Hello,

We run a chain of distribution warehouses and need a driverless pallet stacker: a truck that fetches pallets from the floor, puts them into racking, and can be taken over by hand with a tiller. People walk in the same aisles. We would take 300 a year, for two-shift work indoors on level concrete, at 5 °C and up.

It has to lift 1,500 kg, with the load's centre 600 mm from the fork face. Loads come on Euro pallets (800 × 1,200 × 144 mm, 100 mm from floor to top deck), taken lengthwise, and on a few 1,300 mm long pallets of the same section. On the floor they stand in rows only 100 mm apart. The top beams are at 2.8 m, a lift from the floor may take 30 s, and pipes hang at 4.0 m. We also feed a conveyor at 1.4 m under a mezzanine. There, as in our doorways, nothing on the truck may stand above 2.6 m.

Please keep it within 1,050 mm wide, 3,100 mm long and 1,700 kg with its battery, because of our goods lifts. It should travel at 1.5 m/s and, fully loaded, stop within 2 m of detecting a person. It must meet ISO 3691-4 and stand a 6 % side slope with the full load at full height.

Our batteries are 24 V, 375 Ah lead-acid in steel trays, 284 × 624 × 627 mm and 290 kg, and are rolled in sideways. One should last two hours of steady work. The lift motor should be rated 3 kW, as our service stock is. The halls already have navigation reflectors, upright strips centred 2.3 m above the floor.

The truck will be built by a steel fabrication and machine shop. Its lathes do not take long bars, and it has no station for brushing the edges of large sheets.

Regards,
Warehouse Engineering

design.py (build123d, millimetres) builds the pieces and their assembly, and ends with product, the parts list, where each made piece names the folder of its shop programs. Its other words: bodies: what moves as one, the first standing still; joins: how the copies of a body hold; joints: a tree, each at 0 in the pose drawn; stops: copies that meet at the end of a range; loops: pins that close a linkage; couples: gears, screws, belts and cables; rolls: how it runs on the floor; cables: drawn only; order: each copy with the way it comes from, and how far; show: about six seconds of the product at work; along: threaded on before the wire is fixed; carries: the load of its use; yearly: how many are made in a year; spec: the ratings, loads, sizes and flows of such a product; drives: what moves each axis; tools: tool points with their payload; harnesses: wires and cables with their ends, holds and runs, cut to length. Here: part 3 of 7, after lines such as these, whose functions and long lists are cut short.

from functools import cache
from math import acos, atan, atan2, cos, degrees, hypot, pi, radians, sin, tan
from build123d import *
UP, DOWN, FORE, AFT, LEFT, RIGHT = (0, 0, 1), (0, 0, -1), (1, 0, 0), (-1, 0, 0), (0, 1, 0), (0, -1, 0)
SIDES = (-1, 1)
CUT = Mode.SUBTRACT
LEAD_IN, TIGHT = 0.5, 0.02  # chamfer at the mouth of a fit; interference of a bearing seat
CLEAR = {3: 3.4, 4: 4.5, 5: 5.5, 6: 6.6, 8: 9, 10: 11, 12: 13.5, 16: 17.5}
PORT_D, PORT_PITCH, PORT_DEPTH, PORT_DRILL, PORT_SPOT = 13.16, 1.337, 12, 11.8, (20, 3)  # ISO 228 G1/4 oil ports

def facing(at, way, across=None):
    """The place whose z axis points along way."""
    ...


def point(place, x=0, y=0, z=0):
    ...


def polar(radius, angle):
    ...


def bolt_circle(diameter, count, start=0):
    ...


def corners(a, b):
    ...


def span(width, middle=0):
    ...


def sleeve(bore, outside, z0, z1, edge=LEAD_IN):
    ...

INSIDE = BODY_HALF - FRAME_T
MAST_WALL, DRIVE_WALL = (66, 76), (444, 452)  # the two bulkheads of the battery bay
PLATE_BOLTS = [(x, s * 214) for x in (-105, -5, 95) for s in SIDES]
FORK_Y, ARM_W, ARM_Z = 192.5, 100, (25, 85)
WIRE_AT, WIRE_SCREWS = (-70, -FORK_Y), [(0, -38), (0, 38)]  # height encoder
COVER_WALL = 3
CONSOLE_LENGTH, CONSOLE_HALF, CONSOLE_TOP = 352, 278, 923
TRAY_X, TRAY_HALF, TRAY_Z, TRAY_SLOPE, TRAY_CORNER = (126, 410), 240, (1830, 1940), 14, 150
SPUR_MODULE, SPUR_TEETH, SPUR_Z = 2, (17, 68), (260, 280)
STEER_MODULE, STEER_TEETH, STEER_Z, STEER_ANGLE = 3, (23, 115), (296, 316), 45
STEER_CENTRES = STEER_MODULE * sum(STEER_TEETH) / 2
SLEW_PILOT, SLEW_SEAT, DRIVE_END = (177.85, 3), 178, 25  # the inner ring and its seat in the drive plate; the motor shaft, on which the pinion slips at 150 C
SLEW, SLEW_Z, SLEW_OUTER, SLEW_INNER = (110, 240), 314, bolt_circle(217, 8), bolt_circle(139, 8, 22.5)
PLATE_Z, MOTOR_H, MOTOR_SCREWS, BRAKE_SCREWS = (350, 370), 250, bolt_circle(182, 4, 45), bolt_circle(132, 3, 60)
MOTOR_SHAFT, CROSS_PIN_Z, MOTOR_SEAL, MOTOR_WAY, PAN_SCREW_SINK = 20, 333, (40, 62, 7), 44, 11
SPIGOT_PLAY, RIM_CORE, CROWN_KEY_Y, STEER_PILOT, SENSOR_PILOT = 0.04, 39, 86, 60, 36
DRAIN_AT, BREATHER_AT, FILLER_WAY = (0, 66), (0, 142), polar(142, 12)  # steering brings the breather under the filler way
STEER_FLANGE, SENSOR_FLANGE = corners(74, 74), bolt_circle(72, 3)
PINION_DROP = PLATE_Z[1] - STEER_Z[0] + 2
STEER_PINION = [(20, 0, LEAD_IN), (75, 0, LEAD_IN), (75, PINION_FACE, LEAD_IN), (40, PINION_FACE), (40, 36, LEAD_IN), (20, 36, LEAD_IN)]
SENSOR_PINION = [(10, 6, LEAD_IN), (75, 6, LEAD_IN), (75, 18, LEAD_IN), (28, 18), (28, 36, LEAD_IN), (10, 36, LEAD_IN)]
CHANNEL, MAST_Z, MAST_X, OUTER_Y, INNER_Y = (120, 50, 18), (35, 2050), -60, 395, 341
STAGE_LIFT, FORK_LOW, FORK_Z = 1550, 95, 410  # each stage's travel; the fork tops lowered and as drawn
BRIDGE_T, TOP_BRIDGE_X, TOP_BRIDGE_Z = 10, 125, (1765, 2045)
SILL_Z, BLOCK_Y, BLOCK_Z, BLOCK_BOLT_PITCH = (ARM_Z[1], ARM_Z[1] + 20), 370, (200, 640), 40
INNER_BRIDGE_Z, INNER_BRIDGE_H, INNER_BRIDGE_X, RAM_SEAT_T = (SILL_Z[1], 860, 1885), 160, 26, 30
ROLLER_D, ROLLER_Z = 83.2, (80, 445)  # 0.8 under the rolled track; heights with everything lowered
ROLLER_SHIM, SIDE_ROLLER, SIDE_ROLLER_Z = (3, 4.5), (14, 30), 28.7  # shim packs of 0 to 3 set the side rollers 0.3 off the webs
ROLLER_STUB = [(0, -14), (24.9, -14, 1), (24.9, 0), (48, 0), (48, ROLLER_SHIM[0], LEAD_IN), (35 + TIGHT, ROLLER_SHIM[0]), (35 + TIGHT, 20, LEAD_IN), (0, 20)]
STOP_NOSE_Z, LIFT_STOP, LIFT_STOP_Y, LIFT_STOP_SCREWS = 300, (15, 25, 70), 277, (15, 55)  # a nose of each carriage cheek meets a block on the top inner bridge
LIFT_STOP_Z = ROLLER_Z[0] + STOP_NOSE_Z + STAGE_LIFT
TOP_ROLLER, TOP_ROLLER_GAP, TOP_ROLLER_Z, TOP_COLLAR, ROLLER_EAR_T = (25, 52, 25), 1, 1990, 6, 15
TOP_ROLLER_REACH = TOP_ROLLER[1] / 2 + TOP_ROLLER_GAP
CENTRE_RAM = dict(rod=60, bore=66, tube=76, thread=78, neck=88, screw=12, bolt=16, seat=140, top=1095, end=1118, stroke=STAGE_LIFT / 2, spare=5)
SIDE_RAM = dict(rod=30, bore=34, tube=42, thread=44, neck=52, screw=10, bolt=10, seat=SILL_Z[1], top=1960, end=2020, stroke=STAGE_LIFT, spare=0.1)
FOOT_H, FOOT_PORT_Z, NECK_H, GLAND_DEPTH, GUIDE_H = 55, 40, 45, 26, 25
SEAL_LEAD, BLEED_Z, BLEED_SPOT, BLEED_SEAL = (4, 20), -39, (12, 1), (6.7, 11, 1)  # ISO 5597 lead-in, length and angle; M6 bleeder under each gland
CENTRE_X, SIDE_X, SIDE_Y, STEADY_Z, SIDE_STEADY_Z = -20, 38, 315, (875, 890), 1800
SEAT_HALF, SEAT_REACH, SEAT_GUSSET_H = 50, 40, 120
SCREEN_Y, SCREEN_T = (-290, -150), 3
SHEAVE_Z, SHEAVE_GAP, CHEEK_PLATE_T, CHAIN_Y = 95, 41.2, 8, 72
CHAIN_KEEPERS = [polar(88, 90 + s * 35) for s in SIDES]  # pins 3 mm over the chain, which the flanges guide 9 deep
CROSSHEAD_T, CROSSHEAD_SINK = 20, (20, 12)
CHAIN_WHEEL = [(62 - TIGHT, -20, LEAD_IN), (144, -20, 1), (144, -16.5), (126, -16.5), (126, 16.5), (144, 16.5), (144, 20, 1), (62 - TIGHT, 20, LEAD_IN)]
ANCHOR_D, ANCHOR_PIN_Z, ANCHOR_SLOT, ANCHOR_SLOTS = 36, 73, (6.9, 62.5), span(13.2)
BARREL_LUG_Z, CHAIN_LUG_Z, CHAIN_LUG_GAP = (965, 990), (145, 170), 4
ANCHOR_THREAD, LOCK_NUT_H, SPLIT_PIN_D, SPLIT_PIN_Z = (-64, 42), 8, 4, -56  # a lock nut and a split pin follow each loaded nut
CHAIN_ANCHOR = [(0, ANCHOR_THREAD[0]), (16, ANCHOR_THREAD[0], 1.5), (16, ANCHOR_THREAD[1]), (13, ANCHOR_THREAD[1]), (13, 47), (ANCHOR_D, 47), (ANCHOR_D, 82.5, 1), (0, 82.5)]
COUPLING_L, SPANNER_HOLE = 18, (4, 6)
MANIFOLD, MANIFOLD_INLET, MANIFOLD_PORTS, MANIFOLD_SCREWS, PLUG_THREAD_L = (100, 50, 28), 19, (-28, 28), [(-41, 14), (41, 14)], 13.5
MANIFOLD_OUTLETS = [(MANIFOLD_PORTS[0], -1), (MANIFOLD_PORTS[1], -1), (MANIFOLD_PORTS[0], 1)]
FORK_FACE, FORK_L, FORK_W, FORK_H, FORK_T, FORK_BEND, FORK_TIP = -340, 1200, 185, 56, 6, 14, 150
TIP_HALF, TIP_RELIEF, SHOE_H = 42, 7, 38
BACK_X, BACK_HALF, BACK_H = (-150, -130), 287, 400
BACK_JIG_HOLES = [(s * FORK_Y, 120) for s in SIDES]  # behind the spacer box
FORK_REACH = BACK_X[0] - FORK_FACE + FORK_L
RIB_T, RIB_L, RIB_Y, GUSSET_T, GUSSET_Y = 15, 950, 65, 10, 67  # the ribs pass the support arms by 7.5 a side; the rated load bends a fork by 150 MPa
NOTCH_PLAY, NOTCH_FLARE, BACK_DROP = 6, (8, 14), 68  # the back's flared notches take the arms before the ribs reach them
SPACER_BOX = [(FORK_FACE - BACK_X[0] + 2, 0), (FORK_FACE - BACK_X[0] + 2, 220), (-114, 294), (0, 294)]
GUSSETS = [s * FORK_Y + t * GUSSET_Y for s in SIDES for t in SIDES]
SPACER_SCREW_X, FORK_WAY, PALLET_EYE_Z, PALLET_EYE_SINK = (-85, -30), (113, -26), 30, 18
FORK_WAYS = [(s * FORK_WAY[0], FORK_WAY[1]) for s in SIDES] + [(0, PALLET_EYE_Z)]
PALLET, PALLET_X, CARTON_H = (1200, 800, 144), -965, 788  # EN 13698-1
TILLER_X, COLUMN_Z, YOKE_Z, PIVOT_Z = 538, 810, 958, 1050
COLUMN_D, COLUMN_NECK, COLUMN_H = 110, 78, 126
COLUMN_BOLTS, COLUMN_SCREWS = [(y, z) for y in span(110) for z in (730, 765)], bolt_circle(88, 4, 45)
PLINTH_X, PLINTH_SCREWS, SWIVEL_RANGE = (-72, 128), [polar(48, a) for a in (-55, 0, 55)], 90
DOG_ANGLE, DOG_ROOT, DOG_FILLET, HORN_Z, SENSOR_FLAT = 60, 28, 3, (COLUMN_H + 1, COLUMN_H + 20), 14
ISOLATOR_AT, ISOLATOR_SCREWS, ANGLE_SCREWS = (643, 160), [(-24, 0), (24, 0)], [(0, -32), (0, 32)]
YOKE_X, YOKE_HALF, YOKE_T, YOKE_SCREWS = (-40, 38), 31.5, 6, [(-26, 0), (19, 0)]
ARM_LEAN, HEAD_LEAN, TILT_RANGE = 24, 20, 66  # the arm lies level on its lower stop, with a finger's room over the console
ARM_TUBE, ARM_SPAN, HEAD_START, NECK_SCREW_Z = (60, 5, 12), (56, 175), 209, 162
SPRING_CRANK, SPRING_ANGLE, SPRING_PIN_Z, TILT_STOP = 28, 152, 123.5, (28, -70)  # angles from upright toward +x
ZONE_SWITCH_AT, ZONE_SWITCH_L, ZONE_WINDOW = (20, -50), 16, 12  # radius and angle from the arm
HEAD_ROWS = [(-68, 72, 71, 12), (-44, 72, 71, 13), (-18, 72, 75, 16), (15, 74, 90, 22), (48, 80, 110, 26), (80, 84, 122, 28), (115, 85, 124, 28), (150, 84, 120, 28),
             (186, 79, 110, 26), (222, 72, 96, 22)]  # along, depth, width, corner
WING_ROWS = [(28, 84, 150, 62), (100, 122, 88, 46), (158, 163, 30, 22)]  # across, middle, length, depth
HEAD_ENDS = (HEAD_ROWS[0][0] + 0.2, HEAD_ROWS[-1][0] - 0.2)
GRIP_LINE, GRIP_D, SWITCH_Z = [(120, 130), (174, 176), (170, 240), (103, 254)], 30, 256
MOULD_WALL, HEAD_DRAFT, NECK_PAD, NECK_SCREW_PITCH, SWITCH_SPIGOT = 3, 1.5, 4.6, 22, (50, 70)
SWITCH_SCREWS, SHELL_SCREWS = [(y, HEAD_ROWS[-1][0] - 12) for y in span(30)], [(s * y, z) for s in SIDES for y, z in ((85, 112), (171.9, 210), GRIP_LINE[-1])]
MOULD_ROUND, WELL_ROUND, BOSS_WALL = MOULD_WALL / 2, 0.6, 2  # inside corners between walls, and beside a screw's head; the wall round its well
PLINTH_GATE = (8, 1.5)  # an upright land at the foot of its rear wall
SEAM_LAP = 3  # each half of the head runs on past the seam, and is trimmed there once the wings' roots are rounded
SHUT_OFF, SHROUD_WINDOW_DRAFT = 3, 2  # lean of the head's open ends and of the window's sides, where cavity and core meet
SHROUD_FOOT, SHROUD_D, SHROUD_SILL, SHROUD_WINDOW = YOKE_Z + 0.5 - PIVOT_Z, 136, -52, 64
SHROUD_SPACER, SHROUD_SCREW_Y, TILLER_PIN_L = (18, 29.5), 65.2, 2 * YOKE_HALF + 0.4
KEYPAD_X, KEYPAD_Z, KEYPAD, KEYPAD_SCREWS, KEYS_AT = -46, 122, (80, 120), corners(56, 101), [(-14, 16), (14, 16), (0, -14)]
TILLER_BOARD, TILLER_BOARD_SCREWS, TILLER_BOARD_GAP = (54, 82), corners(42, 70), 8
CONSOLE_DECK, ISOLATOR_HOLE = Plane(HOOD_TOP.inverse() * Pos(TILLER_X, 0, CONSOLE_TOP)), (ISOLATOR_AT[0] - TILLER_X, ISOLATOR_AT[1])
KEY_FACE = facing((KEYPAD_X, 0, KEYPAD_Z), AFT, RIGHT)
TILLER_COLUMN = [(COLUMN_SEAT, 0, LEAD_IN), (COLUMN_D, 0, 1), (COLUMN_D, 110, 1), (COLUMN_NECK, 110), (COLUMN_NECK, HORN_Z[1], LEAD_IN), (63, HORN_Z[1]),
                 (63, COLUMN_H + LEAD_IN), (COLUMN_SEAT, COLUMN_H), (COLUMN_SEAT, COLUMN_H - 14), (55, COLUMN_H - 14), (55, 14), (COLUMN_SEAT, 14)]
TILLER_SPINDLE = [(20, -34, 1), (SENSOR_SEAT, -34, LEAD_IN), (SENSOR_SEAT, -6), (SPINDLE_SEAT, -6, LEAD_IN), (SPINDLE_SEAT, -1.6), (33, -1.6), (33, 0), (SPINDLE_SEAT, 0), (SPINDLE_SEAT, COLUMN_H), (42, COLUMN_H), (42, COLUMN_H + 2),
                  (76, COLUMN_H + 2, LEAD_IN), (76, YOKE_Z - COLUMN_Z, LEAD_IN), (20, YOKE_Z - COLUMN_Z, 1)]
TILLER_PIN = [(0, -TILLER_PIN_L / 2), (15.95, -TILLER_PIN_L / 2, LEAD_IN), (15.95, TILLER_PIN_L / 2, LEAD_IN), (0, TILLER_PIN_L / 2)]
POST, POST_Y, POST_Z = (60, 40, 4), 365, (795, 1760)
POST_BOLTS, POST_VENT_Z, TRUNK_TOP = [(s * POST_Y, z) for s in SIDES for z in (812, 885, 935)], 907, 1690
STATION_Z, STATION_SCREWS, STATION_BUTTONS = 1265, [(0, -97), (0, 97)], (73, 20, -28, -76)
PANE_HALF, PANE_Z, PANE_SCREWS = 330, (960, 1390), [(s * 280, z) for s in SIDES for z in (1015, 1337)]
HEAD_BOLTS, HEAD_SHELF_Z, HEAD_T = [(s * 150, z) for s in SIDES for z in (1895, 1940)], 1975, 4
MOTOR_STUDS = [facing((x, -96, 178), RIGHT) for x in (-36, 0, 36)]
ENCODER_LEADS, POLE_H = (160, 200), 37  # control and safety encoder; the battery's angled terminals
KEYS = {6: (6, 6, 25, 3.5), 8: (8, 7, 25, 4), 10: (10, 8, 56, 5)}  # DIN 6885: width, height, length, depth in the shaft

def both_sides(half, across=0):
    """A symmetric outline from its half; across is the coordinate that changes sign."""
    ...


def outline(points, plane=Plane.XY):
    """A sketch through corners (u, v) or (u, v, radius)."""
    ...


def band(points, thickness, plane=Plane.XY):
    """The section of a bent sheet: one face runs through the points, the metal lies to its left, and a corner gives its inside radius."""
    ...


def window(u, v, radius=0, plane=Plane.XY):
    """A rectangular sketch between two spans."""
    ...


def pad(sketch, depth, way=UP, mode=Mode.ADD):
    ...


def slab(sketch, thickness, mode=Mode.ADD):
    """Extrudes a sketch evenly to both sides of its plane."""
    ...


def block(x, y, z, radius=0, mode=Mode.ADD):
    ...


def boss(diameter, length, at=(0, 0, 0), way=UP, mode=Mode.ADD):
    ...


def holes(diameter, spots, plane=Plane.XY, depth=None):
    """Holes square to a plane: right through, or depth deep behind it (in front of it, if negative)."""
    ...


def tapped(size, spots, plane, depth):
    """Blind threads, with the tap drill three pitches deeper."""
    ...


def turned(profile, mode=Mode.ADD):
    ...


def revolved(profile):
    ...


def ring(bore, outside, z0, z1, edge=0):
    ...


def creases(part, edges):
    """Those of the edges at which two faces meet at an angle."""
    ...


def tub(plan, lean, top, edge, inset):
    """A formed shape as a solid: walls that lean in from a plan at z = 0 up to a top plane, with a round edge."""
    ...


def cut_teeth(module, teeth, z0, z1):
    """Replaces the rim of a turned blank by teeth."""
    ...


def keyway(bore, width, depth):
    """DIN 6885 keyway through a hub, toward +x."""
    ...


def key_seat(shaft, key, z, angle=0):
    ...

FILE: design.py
def make_drive_plate():
    thick, seat = PLATE_Z[1] - PLATE_Z[0], SLEW_SEAT
    motor, sensor = (Plane((*polar(STEER_CENTRES, s * STEER_ANGLE), 0)) for s in SIDES)
    with BuildPart() as plate:
        pad(outline(both_sides([(-125, 232, 12), (150, 232, 20), (194, 194, 8), (198, 90, 20)], 1)), thick)
        holes(SLEW[0], [(0, 0)])
        turned([(0, 0), (seat + 2 * LEAD_IN, 0), (seat, LEAD_IN), (seat, SLEW_PILOT[1]), (0, SLEW_PILOT[1])], CUT)
        holes(26, [FILLER_WAY])
        holes(CLEAR[12], PLATE_BOLTS)
        holes(CLEAR[8], SLEW_INNER)
        holes(15, SLEW_INNER, Plane.XY.offset(thick), 9)
        holes(10, MOTOR_SCREWS)
        tapped(4, clip_holes("drive plate"), Plane.XY.offset(thick), 10)
        holes(STEER_PILOT, [(0, 0)], motor)
        holes(6, STEER_FLANGE, motor)
        holes(SENSOR_PILOT, [(0, 0)], sensor)
        tapped(4, SENSOR_FLANGE, sensor.offset(thick), 10)
    return plate.part


def make_traction_motor():
    with BuildPart() as motor:
        turned([(30.1, -15), (SLEW[0] - 0.05, -15, 1), (SLEW[0] - 0.05, 0), (204, 0), (204, 12, 1), (150, 12), (150, MOTOR_H - 24), (162, MOTOR_H - 24), (162, MOTOR_H, 2), (20.1, MOTOR_H),
                (20.1, MOTOR_H - 40), (91, MOTOR_H - 40), (91, 30), (30.1, 30)])
        for z in range(28, 140, 14):
            turned(sleeve(148, 162, z, z + 5, 0))
        block(span(110), (-96, -56), (150, 205), 5)
        for place in MOTOR_STUDS:
            stud(place)
        for z in ENCODER_LEADS:
            boss(14, 20, (72, 0, z), FORE)
        holes(CLEAR[10], MOTOR_SCREWS, Plane.XY, -12)
        holes(6, BRAKE_SCREWS, Plane.XY.offset(MOTOR_H), 16)
    return motor.part


def make_traction_rotor():
    end, shoulder, seat = SPUR_Z[0] + 49 - PLATE_Z[1], SPUR_Z[0] + 85 - PLATE_Z[1], DRIVE_END + TIGHT
    with BuildPart() as rotor:
        turned([(0, end), (seat, end, 1), (seat, shoulder), (30, shoulder), (30, 30.1), (90, 30.1), (90, MOTOR_H - 40.1),
                (MOTOR_SHAFT, MOTOR_H - 40.1), (MOTOR_SHAFT, MOTOR_H + 30, 1), (0, MOTOR_H + 30)])
        holes(8, [(0, CROSS_PIN_Z - PLATE_Z[1])], Plane.YZ)
        key_seat(MOTOR_SHAFT, KEYS[6], MOTOR_H + 14)
    return rotor.part


def make_brake():
    with BuildPart() as brake:
        turned([(118, 0), (148, 0), (148, 18), (144, 18), (144, 20), (148, 20), (148, 55, 2), (46, 55), (46, 10.2), (118, 10.2)])
        holes(CLEAR[6], BRAKE_SCREWS)
    return brake.part


def make_brake_disc():
    with BuildPart() as disc:
        turned([(MOTOR_SHAFT, 0.1), (115, 0.1), (115, 10.1), (42, 10.1), (42, 26), (MOTOR_SHAFT, 26)])
        keyway(MOTOR_SHAFT, 6, 2.8)
    return disc.part


def make_steering_motor():
    with BuildPart() as motor:
        turned([(25.1, -36), (59.9, -36, 1), (59.9, 0), (80, 0), (80, 85), (74, 85), (74, 92), (84, 92), (84, 215, 3), (60, 215), (60, 240, 2), (0, 240), (0, 0), (25.1, 0)])
        block(span(88), span(88), (0, 10), 7)
        holes(CLEAR[6], STEER_FLANGE)
        boss(22, 12, (0, 0, 240))
    return motor.part


def make_steering_shaft():
    with BuildPart() as shaft:
        turned([(0, 1 - PINION_DROP), (20, 1 - PINION_DROP, LEAD_IN), (20, 36 - PINION_DROP), (25, 36 - PINION_DROP), (25, -0.1), (0, -0.1)])
        key_seat(20, KEYS[6], 20 - PINION_DROP)
        holes(8, [(0, 0)], Plane.XY.offset(-PINION_DROP), -20)
    return shaft.part


def make_steering_pinion():
    with BuildPart() as pinion:
        turned(STEER_PINION)
        keyway(20, 6, 2.8)
        cut_teeth(STEER_MODULE, STEER_TEETH[0], 0, 24)
    return pinion.part


def make_steering_encoder():
    with BuildPart() as encoder:
        turned([(10.1, -36), (35.9, -36, 1), (35.9, 0), (84, 0), (84, 4), (58, 4), (58, 52, 2), (14, 52), (14, 64), (0, 64), (0, 0), (10.1, 0)])
        holes(CLEAR[4], SENSOR_FLANGE)
    return encoder.part


def make_encoder_shaft():
    with BuildPart() as shaft:
        turned([(0, 6 - PINION_DROP), (9.98, 6 - PINION_DROP, LEAD_IN), (9.98, -0.1), (0, -0.1)])
        holes(3, [(0, 28 - PINION_DROP)], Plane.YZ)
    return shaft.part


def make_encoder_pinion():
    with BuildPart() as pinion:
        turned(SENSOR_PINION)
        holes(3, [(0, 28)], Plane.YZ)
        cut_teeth(STEER_MODULE, STEER_TEETH[0], 6, 18)
    return pinion.part


# ---------------------------------------------------------------- mast


def make_outer_rail():
    """Rolled channel, its back on y = 0."""
    width, depth, wall = CHANNEL
    with BuildPart() as rail:
        pad(outline(both_sides([(width / 2, 0), (width / 2, depth), (width / 2 - wall, depth), (width / 2 - wall, wall)])), MAST_Z[1] - MAST_Z[0])
    return rail.part


def make_inner_rail():
    with BuildPart() as rail:
        add(make_outer_rail())
        holes(25, [(0, z - MAST_Z[0]) for z in ROLLER_Z], Plane.XZ)
    return rail.part


def make_top_bridge():
    line = both_sides([(0, -OUTER_Y), (100, -OUTER_Y, 14), (TOP_BRIDGE_X, -TRAY_HALF - 6, 14)], 1)
    with BuildPart() as bridge:
        pad(band(line, BRIDGE_T), TOP_BRIDGE_Z[1] - TOP_BRIDGE_Z[0])
        holes(10, [(y, z - TOP_BRIDGE_Z[0]) for y, z in HEAD_BOLTS], Plane.YZ)
    return bridge.part


def make_mast_sill():
    """Stands on the support arms and carries the side cylinders."""
    half = [(4, INNER_Y + 4), (0, INNER_Y + 8), (0, INSIDE - 2), (MAST_WALL[0], INSIDE - 2)]
    with BuildPart() as sill:
        pad(outline(both_sides(half, 1)), SILL_Z[1] - SILL_Z[0])
        holes(CLEAR[10], [(SIDE_X, s * SIDE_Y) for s in SIDES])
        for size, spots in ((4, clip_holes("sill")), (5, clamp_holes("sill"))):
            tapped(size, spots, Plane.XY.offset(SILL_Z[1] - SILL_Z[0]), 10)
    return sill.part


def make_mast_block():
    with BuildPart() as lug:
        block((-MAST_WALL[0], 0), span(40), span(100))
        tapped(12, [(0, z) for z in span(BLOCK_BOLT_PITCH)], Plane.YZ, 25)
    return lug.part


def make_side_steady():
    reach = OUTER_Y - BRIDGE_T - SIDE_Y
    with BuildPart() as steady:
        pad(outline(both_sides([(-reach, 26), (30, 26, 20)], 1)), 5)
        holes(SIDE_RAM["tube"] + 0.5, [(0, 0)])
    return steady.part


def make_inner_bridge():
    """Cranked round the centre cylinder. The lowest one comes down on the sill, and its notch spares the encoder's cable."""
    with BuildPart() as bridge:
        pad(band(both_sides([(0, INNER_Y - 1), (0, 112, 24), (INNER_BRIDGE_X, 60, 24)], 1), BRIDGE_T), INNER_BRIDGE_H)
        slab(window(span(100, WIRE_AT[1]), span(40), 8, Plane.YZ), 40, CUT)
        for size, spots in ((4, clip_holes("inner bridge")), (5, clamp_holes("inner bridge"))):
            holes(size, [(y, z - INNER_BRIDGE_Z[1]) for y, z in spots if z > INNER_BRIDGE_Z[1]], Plane.YZ)
        holes(CLEAR[12], [(s * LIFT_STOP_Y, LIFT_STOP_Z + z - INNER_BRIDGE_Z[2]) for s in SIDES for z in LIFT_STOP_SCREWS], Plane.YZ)
    return bridge.part


def make_loop_screen():
    """Between the two lower bridges. It parts the fork cable's two loops, and keeps them from catching under a bridge."""
    with BuildPart() as screen:
        block((0, SCREEN_T), SCREEN_Y, (INNER_BRIDGE_Z[0] + INNER_BRIDGE_H - INNER_BRIDGE_Z[1], 0))
    return screen.part


def make_ram_lug():
    with BuildPart() as lug:
        pad(outline(both_sides([(BRIDGE_T - SIDE_X, 25), (22, 25, 15)], 1)), 20)
        holes(CLEAR[10], [(0, 0)])
    return lug.part


def make_lift_stop():
    depth, width, height = LIFT_STOP
    with BuildPart() as stop:
        block((-depth, 0), span(width), (0, height))
        holes(12, [(0, z) for z in LIFT_STOP_SCREWS], Plane.YZ)
    return stop.part


def make_ram_seat():
    with BuildPart() as seat:
        block((-SEAT_REACH, INNER_BRIDGE_X - CENTRE_X), span(2 * SEAT_HALF), (-RAM_SEAT_T, 0))
        holes(CLEAR[12], [(0, 0)])
    return seat.part


def make_seat_gusset():
    """Hangs the seat from the whole height of its bridge; the burst valve passes through its window."""
    back = INNER_BRIDGE_X - CENTRE_X
    with BuildPart() as gusset:
        slab(outline([(back, 0), (back, SEAT_GUSSET_H), (back - 24, SEAT_GUSSET_H, 10), (-SEAT_REACH, 56, 20), (-SEAT_REACH, 0)], Plane.XZ), GUSSET_T)
        holes(30, [(0, FOOT_PORT_Z)], Plane.XZ)
    return gusset.part


def make_ram_steady():
    """Holds the centre cylinder upright."""
    with BuildPart() as steady:
        pad(outline(both_sides([(INNER_BRIDGE_X - CENTRE_X, 47), (-47, 47, 25)], 1)), STEADY_Z[1] - STEADY_Z[0])
        holes(CENTRE_RAM["tube"] + 0.5, [(0, 0)])
    return steady.part


def make_roller_stub():
    return revolved(ROLLER_STUB)


def make_guide_roller():
    return ring(56.1, ROLLER_D, 5, 34.5, 1)


def make_guide_roller_race():
    """The hub of a combined bearing: its end carries the side roller."""
    diameter, length = SIDE_ROLLER
    with BuildPart() as race:
        turned([(35, ROLLER_SHIM[1]), (56, ROLLER_SHIM[1]), (56, 34), (0, 34), (0, 20.2), (35, 20.2)])
        block(span(length + 0.2), span(diameter + 1), (SIDE_ROLLER_Z - diameter / 2 - 0.3, 34), mode=CUT)
        boss(6, length + 2, (-length / 2 - 1, 0, SIDE_ROLLER_Z), FORE)
    return race.part


def make_side_roller():
    """Runs on the web of the channel and takes the side thrust."""
    return ring(6.1, SIDE_ROLLER[0], *span(SIDE_ROLLER[1]), LEAD_IN)


def make_roller_ear():
    """Own origin: the top roller's axis. Stands on the fork-side flange of an outer rail"""
    with BuildPart() as ear:
        pad(outline(both_sides([(TOP_ROLLER_REACH, 55), (TOP_ROLLER_REACH - 8, 55, 4), (-23, 15, 20)], 1)), ROLLER_EAR_T, DOWN)
        holes(25, [(0, 0)])
    return ear.part


def top_stub_profile():
    bore, _, width = TOP_ROLLER
    (collar, _), *pin = headed_pin(bore, width)[2:]
    root = 3 - TOP_COLLAR - ROLLER_EAR_T
    return [(0, root), (24.9, root, 1), (24.9, -TOP_COLLAR), (collar, -TOP_COLLAR), (collar, 0, LEAD_IN), *pin]


def make_top_stub():
    return revolved(top_stub_profile())


def make_top_roller():
    _, outside, width = TOP_ROLLER
    return ring(38.1, outside, 0.5, width - 0.5, 1)


def make_top_roller_race():
    bore, _, width = TOP_ROLLER
    return ring(bore, 38, 0, width, 0.3)


# ---------------------------------------------------------------- lift cylinders


def foot_profile(ram):
    return [(0, 0), (ram["tube"], 0, 1), (ram["tube"], FOOT_H), (ram["bore"] - 0.3, FOOT_H), (ram["bore"] - 0.3, FOOT_H + 6, 1), (12, FOOT_H + 6), (12, FOOT_PORT_Z - 7), (0, FOOT_PORT_Z - 7)]


def neck_profile(ram):
    thread, socket = ram["thread"], ram["tube"] + 0.3
    return [(socket, -NECK_H - 8, LEAD_IN), (ram["neck"], -NECK_H - 8, 1), (ram["neck"], 0, LEAD_IN), (thread + 0.2, 0, LEAD_IN), (thread + 0.2, -5), (thread, -5), (thread, -28),
            (thread + 1, -28), (thread + 1, -33), (ram["bore"], -33), (ram["bore"], -NECK_H), (socket, -NECK_H)]


def gland_profile(ram):
    """Grooves for the O-ring outside, and for the wiper and the rod seal inside."""
    thread, rod, bore = ram["thread"], ram["rod"], ram["rod"] + 0.1
    return [(bore, -GLAND_DEPTH, LEAD_IN), (thread, -GLAND_DEPTH, 1), (thread, -4), (thread - 3, -4), (thread - 3, 0), (ram["neck"], 0), (ram["neck"], 10, 1), (bore, 10, LEAD_IN),
            (bore, 8), (rod + 6, 8), (rod + 6, 4), (bore, 4), (bore, -9), (rod + 7, -9), (rod + 7, -15), (bore, -15)]


def guide_profile(ram):
    return sleeve(ram["bolt"] + 0.2, ram["bore"] - 0.3, -GUIDE_H, 0)


def barrel_length(ram):
    return ram["top"] - NECK_H - ram["seat"] - FOOT_H


def plunger_length(ram):
    """The guide meets the gland when the stroke and its spare are used up."""
    return ram["end"] - ram["top"] + GLAND_DEPTH + ram["stroke"] + ram["spare"]


def oil_port(at, way, reach):
    boss(PORT_D, PORT_DEPTH, at, way, CUT)
    boss(PORT_DRILL, reach, at, way, CUT)


def cylinder_foot(ram):
    with BuildPart() as foot:
        turned(foot_profile(ram))
        tapped(ram["screw"], [(0, 0)], Plane.XY, -18)
        spot = ram["tube"] / 2 - PORT_SPOT[1]
        boss(*PORT_SPOT, (spot, 0, FOOT_PORT_Z), FORE, CUT)
        oil_port((spot, 0, FOOT_PORT_Z), AFT, spot)
    return foot.part


def spanner_spots(ram):
    return bolt_circle(ram["neck"] - 10, 2)


def cylinder_gland(ram):
    with BuildPart() as gland:
        turned(gland_profile(ram))
        holes(SPANNER_HOLE[0], spanner_spots(ram), Plane.XY.offset(10), SPANNER_HOLE[1])
    return gland.part


def cylinder_neck(ram):
    """The bleed screw opens the top of the oil space."""
    seat = (ram["neck"] / 2 - BLEED_SPOT[1], 0, BLEED_Z)
    with BuildPart() as neck:
        turned(neck_profile(ram))
        boss(*BLEED_SPOT, seat, FORE, CUT)
        boss(6, seat[0], seat, AFT, CUT)
    return neck.part


def seal_lead(ram):
    """The cone over which the gland's seals go on, as (radius, z)."""
    length, angle = SEAL_LEAD
    return [(ram["rod"] / 2, -length), (ram["rod"] / 2 - length * tan(radians(angle)), 0)]


def cylinder_plunger(ram):
    length = plunger_length(ram)
    with BuildPart() as plunger:
        revolve(outline([(0, -length), (ram["rod"] / 2, -length), *seal_lead(ram), (0, 0)], Plane.XZ), Axis.Z)
        tapped(ram["screw"], [(0, 0)], Plane.XY, 24)
        tapped(ram["bolt"], [(0, 0)], Plane.XY.offset(-length), -24)
    return plunger.part


def cylinder_guide(ram):
    """Two flats let the oil past."""
    with BuildPart() as guide:
        turned(guide_profile(ram))
        block(span(ram["bore"] - 3), span(100), span(100), mode=Mode.INTERSECT)
    return guide.part


def make_centre_foot():
    return cylinder_foot(CENTRE_RAM)


def make_centre_barrel():
    return ring(CENTRE_RAM["bore"], CENTRE_RAM["tube"], 0, barrel_length(CENTRE_RAM))


def make_centre_neck():
    return cylinder_neck(CENTRE_RAM)


def make_centre_gland():
    return cylinder_gland(CENTRE_RAM)


def make_centre_plunger():
    return cylinder_plunger(CENTRE_RAM)


def make_centre_guide():
    return cylinder_guide(CENTRE_RAM)


def make_side_foot():
    return cylinder_foot(SIDE_RAM)


def make_side_barrel():
    return ring(SIDE_RAM["bore"], SIDE_RAM["tube"], 0, barrel_length(SIDE_RAM))


def make_side_neck():
    return cylinder_neck(SIDE_RAM)


def make_side_gland():
    return cylinder_gland(SIDE_RAM)


def make_side_plunger():
    return cylinder_plunger(SIDE_RAM)


def make_side_guide():
    return cylinder_guide(SIDE_RAM)


def make_rod_seal(rod):
    """U-cup, its lips toward the oil."""
    return revolved([(rod - 1, -15), (rod + 2, -15), (rod + 3.5, -12), (rod + 5, -15), (rod + 7, -15), (rod + 7, -9), (rod, -9)])


def make_wiper(rod):
    """Its lip is drawn free, half a millimetre into the rod."""
    return revolved([(rod + 1, 4), (rod + 6, 4), (rod + 6, 8), (rod - 1, 8), (rod - 1, 7)])


def make_oil_coupling():
    with BuildPart() as coupling:
        turned([(0, -10), (PORT_D, -10, 1), (PORT_D, 0), (18.9, 0), (18.9, 3), (16, 3), (16, COUPLING_L, 1), (0, COUPLING_L)])
        hexagon(19, 3, 9)
        holes(7, [(0, 0)])
    return coupling.part

def make_manifold():
    """Oil comes in through its back, and leaves downward for the side cylinders and upward for the centre one."""
    width, height, depth = MANIFOLD
    with BuildPart() as manifold:
        block(span(width), span(height), (-depth, 0))
        boss(7, width - 20, (width / 2, 0, -depth / 2), AFT, CUT)
        boss(10, PLUG_THREAD_L, (width / 2, 0, -depth / 2), AFT, CUT)
        boss(8.5, PLUG_THREAD_L + 4.5, (width / 2, 0, -depth / 2), AFT, CUT)
        oil_port((0, 0, 0), DOWN, MANIFOLD_INLET)
        for u, s in MANIFOLD_OUTLETS:
            oil_port((u, s * height / 2, -depth / 2), (0, -s, 0), height / 2)
        holes(CLEAR[6], MANIFOLD_SCREWS)
    return manifold.part


# ---------------------------------------------------------------- crosshead and chain


def make_crosshead_base():
    with BuildPart() as base:
        block(span(SHEAVE_GAP), span(70), (0, CROSSHEAD_T))
        with Locations((0, 0, CROSSHEAD_T)):
            CounterBoreHole(CLEAR[12] / 2, CROSSHEAD_SINK[0] / 2, CROSSHEAD_SINK[1])
    return base.part


def make_crosshead_cheek():
    half = [(40, -SHEAVE_Z, 4), (46, -42, 20), (74, -22, 20), (74, 30, 20), (62, 86, 14)]
    with BuildPart() as cheek:
        slab(outline(both_sides(half)), CHEEK_PLATE_T)
        holes(35, [(0, 0)])
        holes(8, CHAIN_KEEPERS)
    return cheek.part


def make_chain_wheel():
    return revolved(CHAIN_WHEEL)


def make_chain_wheel_pin():
    return revolved(headed_pin(35, SHEAVE_GAP + 2 * CHEEK_PLATE_T))


def make_chain_anchor():
    """Three fingers hold the pin in four shear planes, as the chain's own plates do."""
    with BuildPart() as anchor:
        turned(CHAIN_ANCHOR)
        for x in ANCHOR_SLOTS:
            block(span(ANCHOR_SLOT[0], x), span(2 * ANCHOR_D), (ANCHOR_SLOT[1], 100), mode=CUT)
        holes(8, [(0, ANCHOR_PIN_Z)], Plane.YZ)
        holes(SPLIT_PIN_D, [(0, SPLIT_PIN_Z)], Plane.YZ)
    return anchor.part


def make_barrel_lug():
    """A collar round the centre barrel takes the fixed end of the chain, so half of the ram's thrust never reaches the mast."""
    with BuildPart() as lug:
        pad(outline([(45, -48, 30), (45, 40, 30), (26, CHAIN_Y + 24, 14), (-26, CHAIN_Y + 24, 14), (-49, 40, 30), (-49, -48, 30)]), BARREL_LUG_Z[1] - BARREL_LUG_Z[0])
        holes(CENTRE_RAM["tube"] + 0.3, [(0, 0)])
        holes(CLEAR[16], [(0, CHAIN_Y)])
    return lug.part


# ---------------------------------------------------------------- carriage and forks


def make_fork():
    """Own origin: the top of its heel. The tip flares to the full width, and the walls slope up to the shoe."""
    flat, body = FORK_W / 2 - FORK_BEND - FORK_T - 1, FORK_REACH - FORK_TIP
    with BuildPart() as fork:
        pad(band(both_sides([(FORK_W / 2, -FORK_H), (FORK_W / 2, 0, FORK_BEND)]), FORK_T, Plane.YZ), body, AFT)
        slab(outline([(-body, -FORK_T - SHOE_H), (-body, -FORK_H), (80 - body, -FORK_H)], Plane.XZ), 2 * FORK_W, CUT)
        pad(outline(both_sides([(-body, flat), (-body - TIP_RELIEF, flat), (-body - TIP_RELIEF, FORK_W / 2 - 2), (-FORK_REACH, TIP_HALF, 22)], 1)), FORK_T, DOWN)
    return fork.part


def make_fork_rib():
    with BuildPart() as rib:
        slab(outline([(0, 0), (-RIB_L, 0), (-RIB_L, -20), (-RIB_L / 2, FORK_T - FORK_H), (0, FORK_T - FORK_H)], Plane.XZ), RIB_T)
    return rib.part


def make_fork_shoe():
    """Guides the tip into the pallet and carries its light sensor."""
    with BuildPart() as shoe:
        slab(band(both_sides([(FORK_TIP - 9.5, FORK_W / 2), (0, TIP_HALF, 14)], 1), 4), SHOE_H)
        holes(18.5, [(0, 0)], Plane.YZ)
    return shoe.part


def make_fork_back():
    """Its notches come down on the support arms."""
    notch, low = span(ARM_W + 2 * NOTCH_PLAY, FORK_Y), ARM_Z[1] - FORK_LOW
    flare, throat = NOTCH_FLARE[0], NOTCH_FLARE[1] - BACK_DROP
    half = [(notch[0] - flare, -BACK_DROP, 3), (notch[0], throat, 5), (notch[0], low, 2), (notch[1], low, 2), (notch[1], throat, 5), (notch[1] + flare, -BACK_DROP, 3), (BACK_HALF, -BACK_DROP, 3), (BACK_HALF, BACK_H, 8)]
    with BuildPart() as back:
        pad(outline(both_sides(half), Plane.YZ), BACK_X[1] - BACK_X[0], FORE)
        slab(window(span(200), (200, 280), 20, Plane.YZ), 60, CUT)
        holes(16, FORK_WAYS, Plane.YZ)
        holes(CLEAR[6], BACK_JIG_HOLES, Plane.YZ)
        tapped(5, unit_holes("Fork hub"), Plane.YZ.offset(BACK_X[1] - BACK_X[0]), 12)
        tapped(4, clip_holes("fork back"), Plane.YZ.offset(BACK_X[1] - BACK_X[0]), 10)
    return back.part


def make_carriage_cheek():
    """Own origin: the lower roller."""
    back, pitch = BACK_X[1] - MAST_X, ROLLER_Z[1] - ROLLER_Z[0]
    with BuildPart() as cheek:
        slab(outline([(back, -41), (42, -41, 25), (42, STOP_NOSE_Z - 100), (56, STOP_NOSE_Z - 60), (56, STOP_NOSE_Z), (42, STOP_NOSE_Z, 2), (42, pitch + 42, 25), (back, pitch + 42)], Plane.XZ), 20)
        holes(25, [(0, 0), (0, pitch)], Plane.XZ)
    return cheek.part


def make_fork_gusset():
    with BuildPart() as gusset:
        slab(outline([(0, 0), SPACER_BOX[0], (*SPACER_BOX[1], 6), (*SPACER_BOX[2], 6), SPACER_BOX[3]], Plane.XZ), GUSSET_T)
        tapped(5, [(x, 0) for x in SPACER_SCREW_X], Plane.XY.offset(SPACER_BOX[3][1]), 10)
    return gusset.part


def make_spacer_cover():
    """The face that the pallet stops against."""
    foot, knee, shoulder, top = SPACER_BOX
    with BuildPart() as cover:
        slab(band([(foot[0], 3), (*knee, 3), (*shoulder, 3), (-2, top[1])], 2, Plane.XZ), 2 * GUSSETS[-1] + GUSSET_T)
        holes(CLEAR[5], [(x, y) for x in SPACER_SCREW_X for y in GUSSETS])
        holes(28, [(0, PALLET_EYE_Z)], Plane.YZ)
    return cover.part


def make_sensor_bracket():
    """Holds the pallet sensor back from the face of the spacer cover."""
    with BuildPart() as bracket:
        slab(band(both_sides([(2 - PALLET_EYE_SINK, 24), (0, 24, 2)], 1), 2), 40)
        holes(18.5, [(0, 0)], Plane.YZ)
    return bracket.part


def make_chain_lug():
    """Own origin: the anchor. It passes the centre cylinder, its steady and the gussets of its seat."""
    back, side = BACK_X[1] - CENTRE_X, CHAIN_Y - SEAT_HALF - CHAIN_LUG_GAP
    with BuildPart() as lug:
        pad(outline([(back, -88), (19, -28, 10), (19, side, 10), (-52, side, 10), (-52, 70, 10), (back, 100)]), CHAIN_LUG_Z[1] - CHAIN_LUG_Z[0], DOWN)
        holes(CLEAR[16], [(0, 0)])
    return lug.part


def make_wire_lug():
    with BuildPart() as lug:
        pad(outline(both_sides([(BACK_X[1] - WIRE_AT[0], 15), (10, 10, 6)], 1)), 5)
        holes(5.5, [(0, 0)])
    return lug.part


def make_light_sensor():
    return revolved([(0, -42), (18, -42, 1), (18, 0), (24, 0), (24, 4, 1), (0, 4)])


def make_height_encoder():
    with BuildPart() as encoder:
        block(span(60), span(92), (0, 4), 5)
        block(span(80), span(56), (4, 84), 10)
        boss(14, 12, (0, 0, 84))
        boss(14, 12, (40, 0, 27), FORE)
        holes(CLEAR[5], WIRE_SCREWS)
    return encoder.part


def make_pallet():
    """Own origin: the middle of the cross boards' undersides, which lie on the forks."""
    length, width, _ = PALLET
    stations, runners = [span(145, k * (length - 145) / 2) for k in (-1, 0, 1)], [span(100, -350), span(145), span(100, 350)]
    with BuildPart() as pallet:
        for y in runners:
            block(span(length), y, (-100, -78))
            for x in stations:
                block(x, y, (-78, 0), 10)
        for x in stations:
            block(x, span(width), (0, 22))
        for board, y in ((145, -327.5), (100, -164), (145, 0), (100, 164), (145, 327.5)):
            block(span(length), span(board, y), (22, 44))
    return pallet.part


def make_carton():
    with BuildPart() as carton:
        block(span(PALLET[0]), span(PALLET[1]), (0, CARTON_H), 5)
        block(span(PALLET[0] - 14), span(PALLET[1] - 14), (7, CARTON_H - 7), mode=CUT)
    return carton.part


# ---------------------------------------------------------------- tiller


def make_column_bracket():
    """Own origin: the foot of the column. Its wing carries the battery isolator."""
    wall, (x, y) = DRIVE_WALL[1] - TILLER_X, ISOLATOR_HOLE
    with BuildPart() as bracket:
        slab(band([(0, 0), (wall, 0, 18), (wall, -98)], 8, Plane.XZ), 150)
        pad(outline([(0, -75), (65, -75, 30), (x + 38, y - 60, 20), (x + 38, y + 35, 10), (x - 40, y + 35, 10), (20, 75, 20), (0, 75)]), 8, DOWN)
        holes(54, [(0, 0)])
        holes(CLEAR[8], COLUMN_SCREWS)
        holes(4, ANGLE_SCREWS)
        holes(16, [(x, y)])
        holes(CLEAR[5], ISOLATOR_SCREWS, Plane((x, y, 0)))
        holes(CLEAR[8], [(u, z - COLUMN_Z) for u, z in COLUMN_BOLTS], Plane.YZ)
    return bracket.part


def sector(inner, outer, angle, corner=0):
    """Part of a ring, its middle toward +x; corner rounds the ends of its inner arc."""
    with BuildSketch() as sketch:
        with BuildLine():
            for radius in (inner, outer):
                CenterArc((0, 0), radius, -angle / 2, angle)
            for s in SIDES:
                Line(polar(inner, s * angle / 2), polar(outer, s * angle / 2))
        make_face()
        if corner:
            fillet(vertices().sort_by_distance((0, 0, 0))[:2], corner)
    return sketch.sketch


def dog_track():
    return sector(20, 50, 2 * SWIVEL_RANGE + DOG_ANGLE).rotate(Axis.Z, 180)


def make_tiller_column():
    """The horn that is left on its neck stops the spindle's dog at both ends of the swivel."""
    with BuildPart() as column:
        turned(TILLER_COLUMN)
        pad(Pos(0, 0, HORN_Z[0]) * dog_track(), 30, UP, CUT)
        tapped(8, COLUMN_SCREWS, Plane.XY, -20)
        tapped(5, PLINTH_SCREWS, Plane.XY.offset(CONSOLE_TOP - COVER_WALL - COLUMN_Z), 14)
    return column.part


def make_tiller_spindle():
    with BuildPart() as spindle:
        turned(TILLER_SPINDLE)
        pad(Pos(0, 0, HORN_Z[0]) * sector(DOG_ROOT, 50, 360 - DOG_ANGLE, DOG_FILLET), 30, UP, CUT)
        block((SENSOR_FLAT, 20), span(20), (-34, -6), mode=CUT)
        tapped(8, YOKE_SCREWS, Plane.XY.offset(YOKE_Z - COLUMN_Z), 12)
    return spindle.part


def make_angle_sensor():
    with BuildPart() as sensor:
        turned([(38.1, -20), (56, -20, 2), (56, -4), (74, -4), (74, 0), (38.1, 0)])
        holes(CLEAR[4], ANGLE_SCREWS)
    return sensor.part


def make_angle_sensor_rotor():
    """Driven by the flat of the spindle."""
    with BuildPart() as rotor:
        turned(sleeve(30, 38, -22, 0, 0))
        block((SENSOR_FLAT + 0.03, 16), span(12), (-22, 0))
    return rotor.part


def on_clock(radius, angle):
    """A point of a side view, by its angle from upright toward +x."""
    return polar(radius, 90 - angle)


def make_tiller_yoke():
    with BuildPart() as yoke:
        block(YOKE_X, span(2 * (YOKE_HALF - YOKE_T)), (0, YOKE_T))
        holes(20, [(0, 0)])
        holes(CLEAR[8], YOKE_SCREWS)
    return yoke.part


def make_yoke_cheek():
    """Own origin: the pivot. At both ends of the tilt the zone switch looks into a window, and the truck brakes."""
    base, (back, front) = YOKE_Z + 2 - PIVOT_Z, YOKE_X
    with BuildPart() as cheek:
        slab(outline([(back, base), (front, base), (front, -62), (front - 6, 30, 22), (back, 30, 12)], Plane.XZ), YOKE_T)
        holes(16, [(0, 0)], Plane.XZ)
        holes(6, [on_clock(SPRING_CRANK, SPRING_ANGLE)], Plane.XZ)
        holes(8, [on_clock(*TILT_STOP)], Plane.XZ)
        holes(ZONE_WINDOW, [on_clock(ZONE_SWITCH_AT[0], ZONE_SWITCH_AT[1] + ARM_LEAN + tilt) for tilt in (0, TILT_RANGE)], Plane.XZ)
    return cheek.part


def make_tiller_ear():
    """The ends of its slot stop the arm, upright and down."""
    radius, first = TILT_STOP[0], TILT_STOP[1] - ARM_LEAN
    with BuildPart() as ear:
        with BuildSketch(Plane.XZ):
            add(outline([(16, -16, 15), (16, 85, 4), (-16, 85, 4), (-16, 38, 6), (-43, 24, 22), (-43, -22, 22), (-22, -38, 12), (-2, -38, 12)]))
            with BuildLine(mode=Mode.PRIVATE):
                track = CenterArc((0, 0), radius, 90 - first + 0.4, TILT_RANGE - 0.8)
            SlotArc(track, 8.4, mode=CUT)
            Circle(8, mode=CUT)
        extrude(amount=YOKE_T / 2, both=True)
        holes(8, [on_clock(*ZONE_SWITCH_AT)], Plane.XZ)
    return ear.part


def make_tiller_tube():
    side, wall, corner = ARM_TUBE
    with BuildPart() as tube:
        block(span(side), span(side), ARM_SPAN, corner)
        block(span(side - 2 * wall), span(side - 2 * wall), ARM_SPAN, corner - wall, CUT)
        holes(6, [(0, SPRING_PIN_Z)], Plane.XZ)
        holes(5, [(y, NECK_SCREW_Z) for y in span(NECK_SCREW_PITCH)], Plane.YZ)
    return tube.part


def make_tiller_pin():
    with BuildPart() as pin:
        turned(TILLER_PIN)
        for s in SIDES:
            tapped(6, [(0, 0)], Plane.XY.offset(s * TILLER_PIN_L / 2), s * 14)
    return pin.part


def make_gas_spring_tube():
    with BuildPart() as tube:
        turned([(6.1, -86), (15, -86, 1), (15, -14, 1), (6, -14), (6, -4), (0, -4), (0, -18), (6.1, -18)])
        boss(12, 6.4, (0, -3.2, 0), LEFT)
        holes(6.1, [(0, 0)], Plane.XZ)
    return tube.part


def make_gas_spring_rod():
    with BuildPart() as rod:
        boss(6, 80, (0, 0, 4))
        boss(12, 6.4, (0, -3.2, 0), LEFT)
        holes(6.1, [(0, 0)], Plane.XZ)
    return rod.part


def shroud_body(inset):
    foot, slant = SHROUD_FOOT - inset, Plane((66, 0, -8), z_dir=(1, 0, 1))
    with BuildPart() as body:
        revolve(outline([(0, foot), (SHROUD_D / 2 - inset, foot), (63 - inset, 62 - inset, 42 - inset), (0, 62 - inset)], Plane.YZ))
        split(bisect_by=slant.offset(-inset), keep=Keep.BOTTOM)
        fillet(faces().filter_by(slant).edges(), MOULD_ROUND + MOULD_WALL - inset)
    return body.part


def shroud_moulding():
    with BuildPart() as shroud:
        add(shroud_body(0))
        add(shroud_body(MOULD_WALL), mode=CUT)
        extrude(window((-12, 90), span(SHROUD_WINDOW), 6, Plane.XY.offset(SHROUD_SILL)), 130, taper=-SHROUD_WINDOW_DRAFT, mode=CUT)
    return shroud.part


def make_tiller_shroud():
    """Own origin: the pivot."""
    with BuildPart() as shroud:
        add(shroud_moulding())
        holes(CLEAR[6], [(0, 0)], Plane.XZ)
    return shroud.part


def make_shroud_spacer():
    """Screwed to the end of the pivot pin, which it keeps in."""
    return ring(CLEAR[6], SHROUD_SPACER[0], 0, SHROUD_SPACER[1])


def posts(diameter, length, spots, plane, mode=Mode.ADD):
    """Moulded posts, or wells if cut: this wide on the plane, and widening away from it."""
    with Locations(*on(plane.location, spots)):
        Cone(diameter / 2, diameter / 2 + length * tan(radians(1)), length, align=(Align.CENTER, Align.CENTER, Align.MIN), mode=mode)


def wells(diameter, length, spots, floor, inset):
    """Sinks moulded screw wells with rounded floors or, with an inset, the bosses round them."""
    with BuildPart(mode=Mode.PRIVATE) as pins:
        posts(diameter + (2 * BOSS_WALL if inset else 0), length, spots, floor.offset(-inset))
        if not inset:
            fillet(edges().group_by(Axis(floor.location))[0], WELL_ROUND)
    add(pins.part, mode=CUT)


def plinth_body(inset):
    """The plinth as a solid, less its bore and screw wells."""
    height = YOKE_Z - 1 - CONSOLE_TOP
    with BuildPart() as body:
        add(tub(both_sides([(PLINTH_X[0], 92, 55), (PLINTH_X[1], 78, 55)], 1), 18, Plane.XY.offset(height), 16, inset))
        split(bisect_by=Plane.XY)
        posts(COLUMN_NECK + 0.4 + 2 * inset, height, [(0, 0)], Plane.XY, CUT)
        if not inset:
            fillet(faces().sort_by(Axis.Z)[-1].inner_wires().edges(), MOULD_ROUND + MOULD_WALL)
        wells(10, height, PLINTH_SCREWS, Plane.XY.offset(MOULD_WALL), inset)
        if inset:
            fillet(creases(body.part, [e for e in edges() if e.bounding_box().size.Z > height / 2]), BOSS_WALL)
            fillet(faces().sort_by(Axis.Z)[-1].inner_wires().edges(), MOULD_ROUND)
    return body.part


def make_tiller_plinth():
    """Clamps the console on the column."""
    with BuildPart() as plinth:
        add(plinth_body(0))
        block((PLINTH_X[0], PLINTH_X[0] + 1), span(PLINTH_GATE[0]), (0, PLINTH_GATE[1]))
        add(plinth_body(MOULD_WALL), mode=CUT)
        holes(CLEAR[5], PLINTH_SCREWS)
    return plinth.part


def head_section(side, z, depth, width, corner, inset):
    """One side of the seam, x = 0, where it is widest. Below z = 0 it follows the leaning arm."""
    face, half = max(0, -z) * tan(radians(HEAD_LEAN)) + side * (depth / 2 - inset), width / 2 - inset
    shoulder = (face, half - abs(face) * tan(radians(HEAD_DRAFT)), min(corner - inset, abs(face) - 1.5))
    return outline(both_sides([(-side * SEAM_LAP, half + SEAM_LAP * tan(radians(HEAD_DRAFT))), shoulder], 1), Plane.XY.offset(z))


def head_grip(side, inset):
    with BuildPart() as grip:
        loft([window(span(depth - 2 * inset), span(length - 2.8 * inset, z), depth / 2 - inset - 1, Plane.XZ.offset(-y)) for y, z, length, depth in WING_ROWS])
        with BuildLine(Plane.YZ) as line:
            FilletPolyline(*GRIP_LINE, radius=34)
        with BuildSketch(Plane(line.line @ 0, FORE, line.line % 0)):
            Circle(GRIP_D / 2 - inset)
        sweep()
        with Locations(Plane(line.line @ 1, FORE, line.line % 1)):
            Sphere(GRIP_D / 2 - inset, 0, 90, align=(Align.CENTER, Align.CENTER, Align.MIN))
        split(bisect_by=head_level(side, -SEAM_LAP))
    return grip.part


def head_level(side, height=0):
    """The plane at a height above the seam, in one half of the head."""
    return Plane((side * height, 0, 0), (0, side, 0), (side, 0, 0))


@cache
def head_half(side, inset):
    """One side of the head as a solid, less the wells that screws go into. z runs along the head, and the keypad looks toward -x."""
    grip, slope = head_grip(side, inset), 80 * tan(radians(SHUT_OFF))
    low, high = HEAD_ENDS
    roots = lambda: [e for e in edges(Select.NEW).sort_by(Axis.Z) if side * e.center().X > 0.1]
    with BuildPart() as half:
        loft([head_section(side, *row, inset) for row in HEAD_ROWS])
        slab(outline([(-side * SEAM_LAP, low), (0, low), (side * 80, low + slope), (side * 80, high - slope), (0, high), (-side * SEAM_LAP, high)], Plane.XZ), 200, Mode.INTERSECT)
        add([grip, grip.mirror(Plane.XZ)])
        fillet(roots(), MOULD_ROUND + inset)
        split(bisect_by=head_level(side))
        wells(10, 30, SWITCH_SCREWS, head_level(side, SWITCH_SPIGOT[0] / 2 + MOULD_WALL), inset)
        if inset:
            fillet(roots(), MOULD_ROUND)
        if side > 0:
            wells(7, 40, SHELL_SCREWS, head_level(side, MOULD_WALL), inset)
        else:
            extrude(window(span(KEYPAD[0] - 2 * inset), span(KEYPAD[1] - 2 * inset), 12 - inset, Plane(KEY_FACE).offset(-inset)), -14, taper=-3)
        if inset or side < 0:
            fillet(roots(), MOULD_ROUND)
        if inset and side < 0:
            fillet(faces().sort_by(Axis.X)[0].edges(), MOULD_ROUND)
    return half.part


def arm_face(side):
    return Plane(Rot(0, -HEAD_LEAN, 0) * facing((side * ARM_TUBE[0] / 2, 0, NECK_SCREW_Z - HEAD_START), (side, 0, 0)))


def neck_pad(side, mode=Mode.ADD):
    extrude(window(span(38), span(15), 6, arm_face(side).offset(NECK_PAD / 2)), NECK_PAD / 2, both=True, taper=25, mode=mode)


@cache
def shell_outside(side):
    with BuildPart() as outside:
        add(head_half(side, 0))
        neck_pad(side)
    return outside.part


def shell_bosses():
    """The upper shell's bosses for the screws that close the head."""
    with BuildPart() as bosses:
        posts(5.6, 40, SHELL_SCREWS, head_level(-1))
        holes(2.3, SHELL_SCREWS, head_level(-1))
    return bosses.part


@cache
def shell_hollow(side):
    """All that is cored out of a shell: the room between its pad and bosses, the screw holes, and the keypad's window."""
    deck = Plane(KEY_FACE)
    with BuildPart() as hollow:
        add(head_half(side, MOULD_WALL))
        neck_pad(side, CUT)
        for y, z in SWITCH_SCREWS:
            boss(5.8, MOULD_WALL, (side * SWITCH_SPIGOT[0] / 2, y, z), (side, 0, 0))
        if side > 0:
            for y, z in SHELL_SCREWS:
                boss(3.2, MOULD_WALL, (0, y, z), FORE)
        else:
            add(shell_bosses(), mode=CUT)
            posts(6.5, 8, KEYPAD_SCREWS, deck.offset(-9), CUT)
            for u, v in KEYPAD_SCREWS:
                boss(2.3, 9, point(KEY_FACE, u, v), FORE)
            extrude(window(span(60), span(88), 4, deck), -MOULD_WALL)
    return hollow.part


def head_shell(side):
    with BuildPart() as shell:
        add(shell_outside(side))
        add(shell_hollow(side), mode=CUT)
        holes(CLEAR[5], [(y, 0) for y in span(NECK_SCREW_PITCH)], arm_face(side), -NECK_PAD)
    return shell.part


def make_lower_shell():
    return head_shell(1)


def make_upper_shell():
    return head_shell(-1)


def make_keypad_cover():
    with BuildPart() as cover:
        block(span(KEYPAD[0]), span(KEYPAD[1]), (0, 3), 12)
        for x, y in TILLER_BOARD_SCREWS:
            boss(7, TILLER_BOARD_GAP, (x, y, 0), DOWN)
        holes(2.3, TILLER_BOARD_SCREWS, Plane.XY.offset(1), 20)
        holes(3.2, KEYPAD_SCREWS)
        holes(17, KEYS_AT)
    return cover.part


def make_key_mat():
    with BuildPart() as mat:
        block(span(52), span(58), (-1.5, 0), 4)
        for x, y in KEYS_AT:
            boss(16, 6, (x, y, 0))
            boss(5, 2.7, (x, y, 0), DOWN)
        for x, y in corners(46, 52):
            boss(5, TILLER_BOARD_GAP, (x, y, 0), DOWN)
    return mat.part


def make_drive_switch():
    """The travel switch, with its spigot in the end of the head."""
    top = HEAD_ROWS[-1][0]
    with BuildPart() as switch:
        block(*map(span, SWITCH_SPIGOT), (top - 19, top), 10)
        block(span(70), span(94), (top, SWITCH_Z + 14), 20)
        holes(5, SWITCH_SCREWS, Plane.YZ)
    return switch.part


def make_butterfly():
    with BuildPart() as wing:
        turned([(0, 0), (60, 0), (56, 16), (40, 40, 4), (0, 40)])
        pad(outline([(-46, -6, 5), (46, -6, 5), (46, 6, 5), (-46, 6, 5)]), 32)
    return wing.part


def make_belly_button():
    with BuildPart() as button:
        slab(outline([(-36, 14), (35, 14), (35, -26), (48, -26), (54, 30, 20), (20, 58, 22), (-36, 48, 16)], Plane.XZ), 92)
        fillet([e for e in edges() if abs(e.center().Y) > 45 and (e.center().Z > 16 or e.center().X > 48)], 6)
    return button.part


# ---------------------------------------------------------------- overhead frame and electronics box


def make_frame_post():
    """The trunk cables rise inside it. Drilled alike on both sides, so that it serves left and right."""
    depth, width, wall = POST
    foot, length = POST_Z[0], POST_Z[1] - POST_Z[0]
    with BuildPart() as post:
        block(span(depth), span(width), (0, length), 6)
        block(span(depth - 2 * wall), span(width - 2 * wall), (0, length), 2, CUT)
        holes(CLEAR[10], [(0, z - foot) for y, z in POST_BOLTS if y > 0], Plane.YZ, -depth)
        holes(24, [(0, TRUNK_TOP - foot)], Plane.YZ, -depth)
        holes(4, [(0, STATION_Z + v - foot) for _, v in STATION_SCREWS], Plane.XZ)
        holes(24, [(0, STATION_Z - foot)], Plane.XZ)
        holes(10, [(0, POST_VENT_Z - foot)], Plane.XZ)
    return post.part


def make_nut_bar():
    """Welded into the foot of a post, for its bolts"""
    with BuildPart() as bar:
        block((-10, 0), span(25), (0, POST_BOLTS[-1][1] + 15 - POST_Z[0]))
        holes(10, [(0, z - POST_Z[0]) for y, z in POST_BOLTS if y > 0], Plane.YZ)
    return bar.part


def make_guard_strip():
    """Own origin: on the post, midway between its two ears."""
    reach, pitch = POST_Y - POST[1] / 2 - PANE_SCREWS[-1][0], PANE_SCREWS[1][1] - PANE_SCREWS[0][1]
    half = [(0, 214), (42, 214, 3), (42, pitch / 2 + 14, 3), (reach + 13, pitch / 2 + 14, 10), (reach + 13, pitch / 2 - 14, 10), (42, pitch / 2 - 14, 3)]
    with BuildPart() as strip:
        pad(outline(both_sides(half, 1), Plane.YZ), 6, AFT)
        holes(6, [(reach, z) for z in span(pitch)], Plane.YZ)
    return strip.part


def make_mast_guard():
    with BuildPart() as pane:
        pad(window(span(2 * PANE_HALF), (0, PANE_Z[1] - PANE_Z[0]), 10), 4)
        holes(8, [(y, z - PANE_Z[0]) for y, z in PANE_SCREWS])
    return pane.part
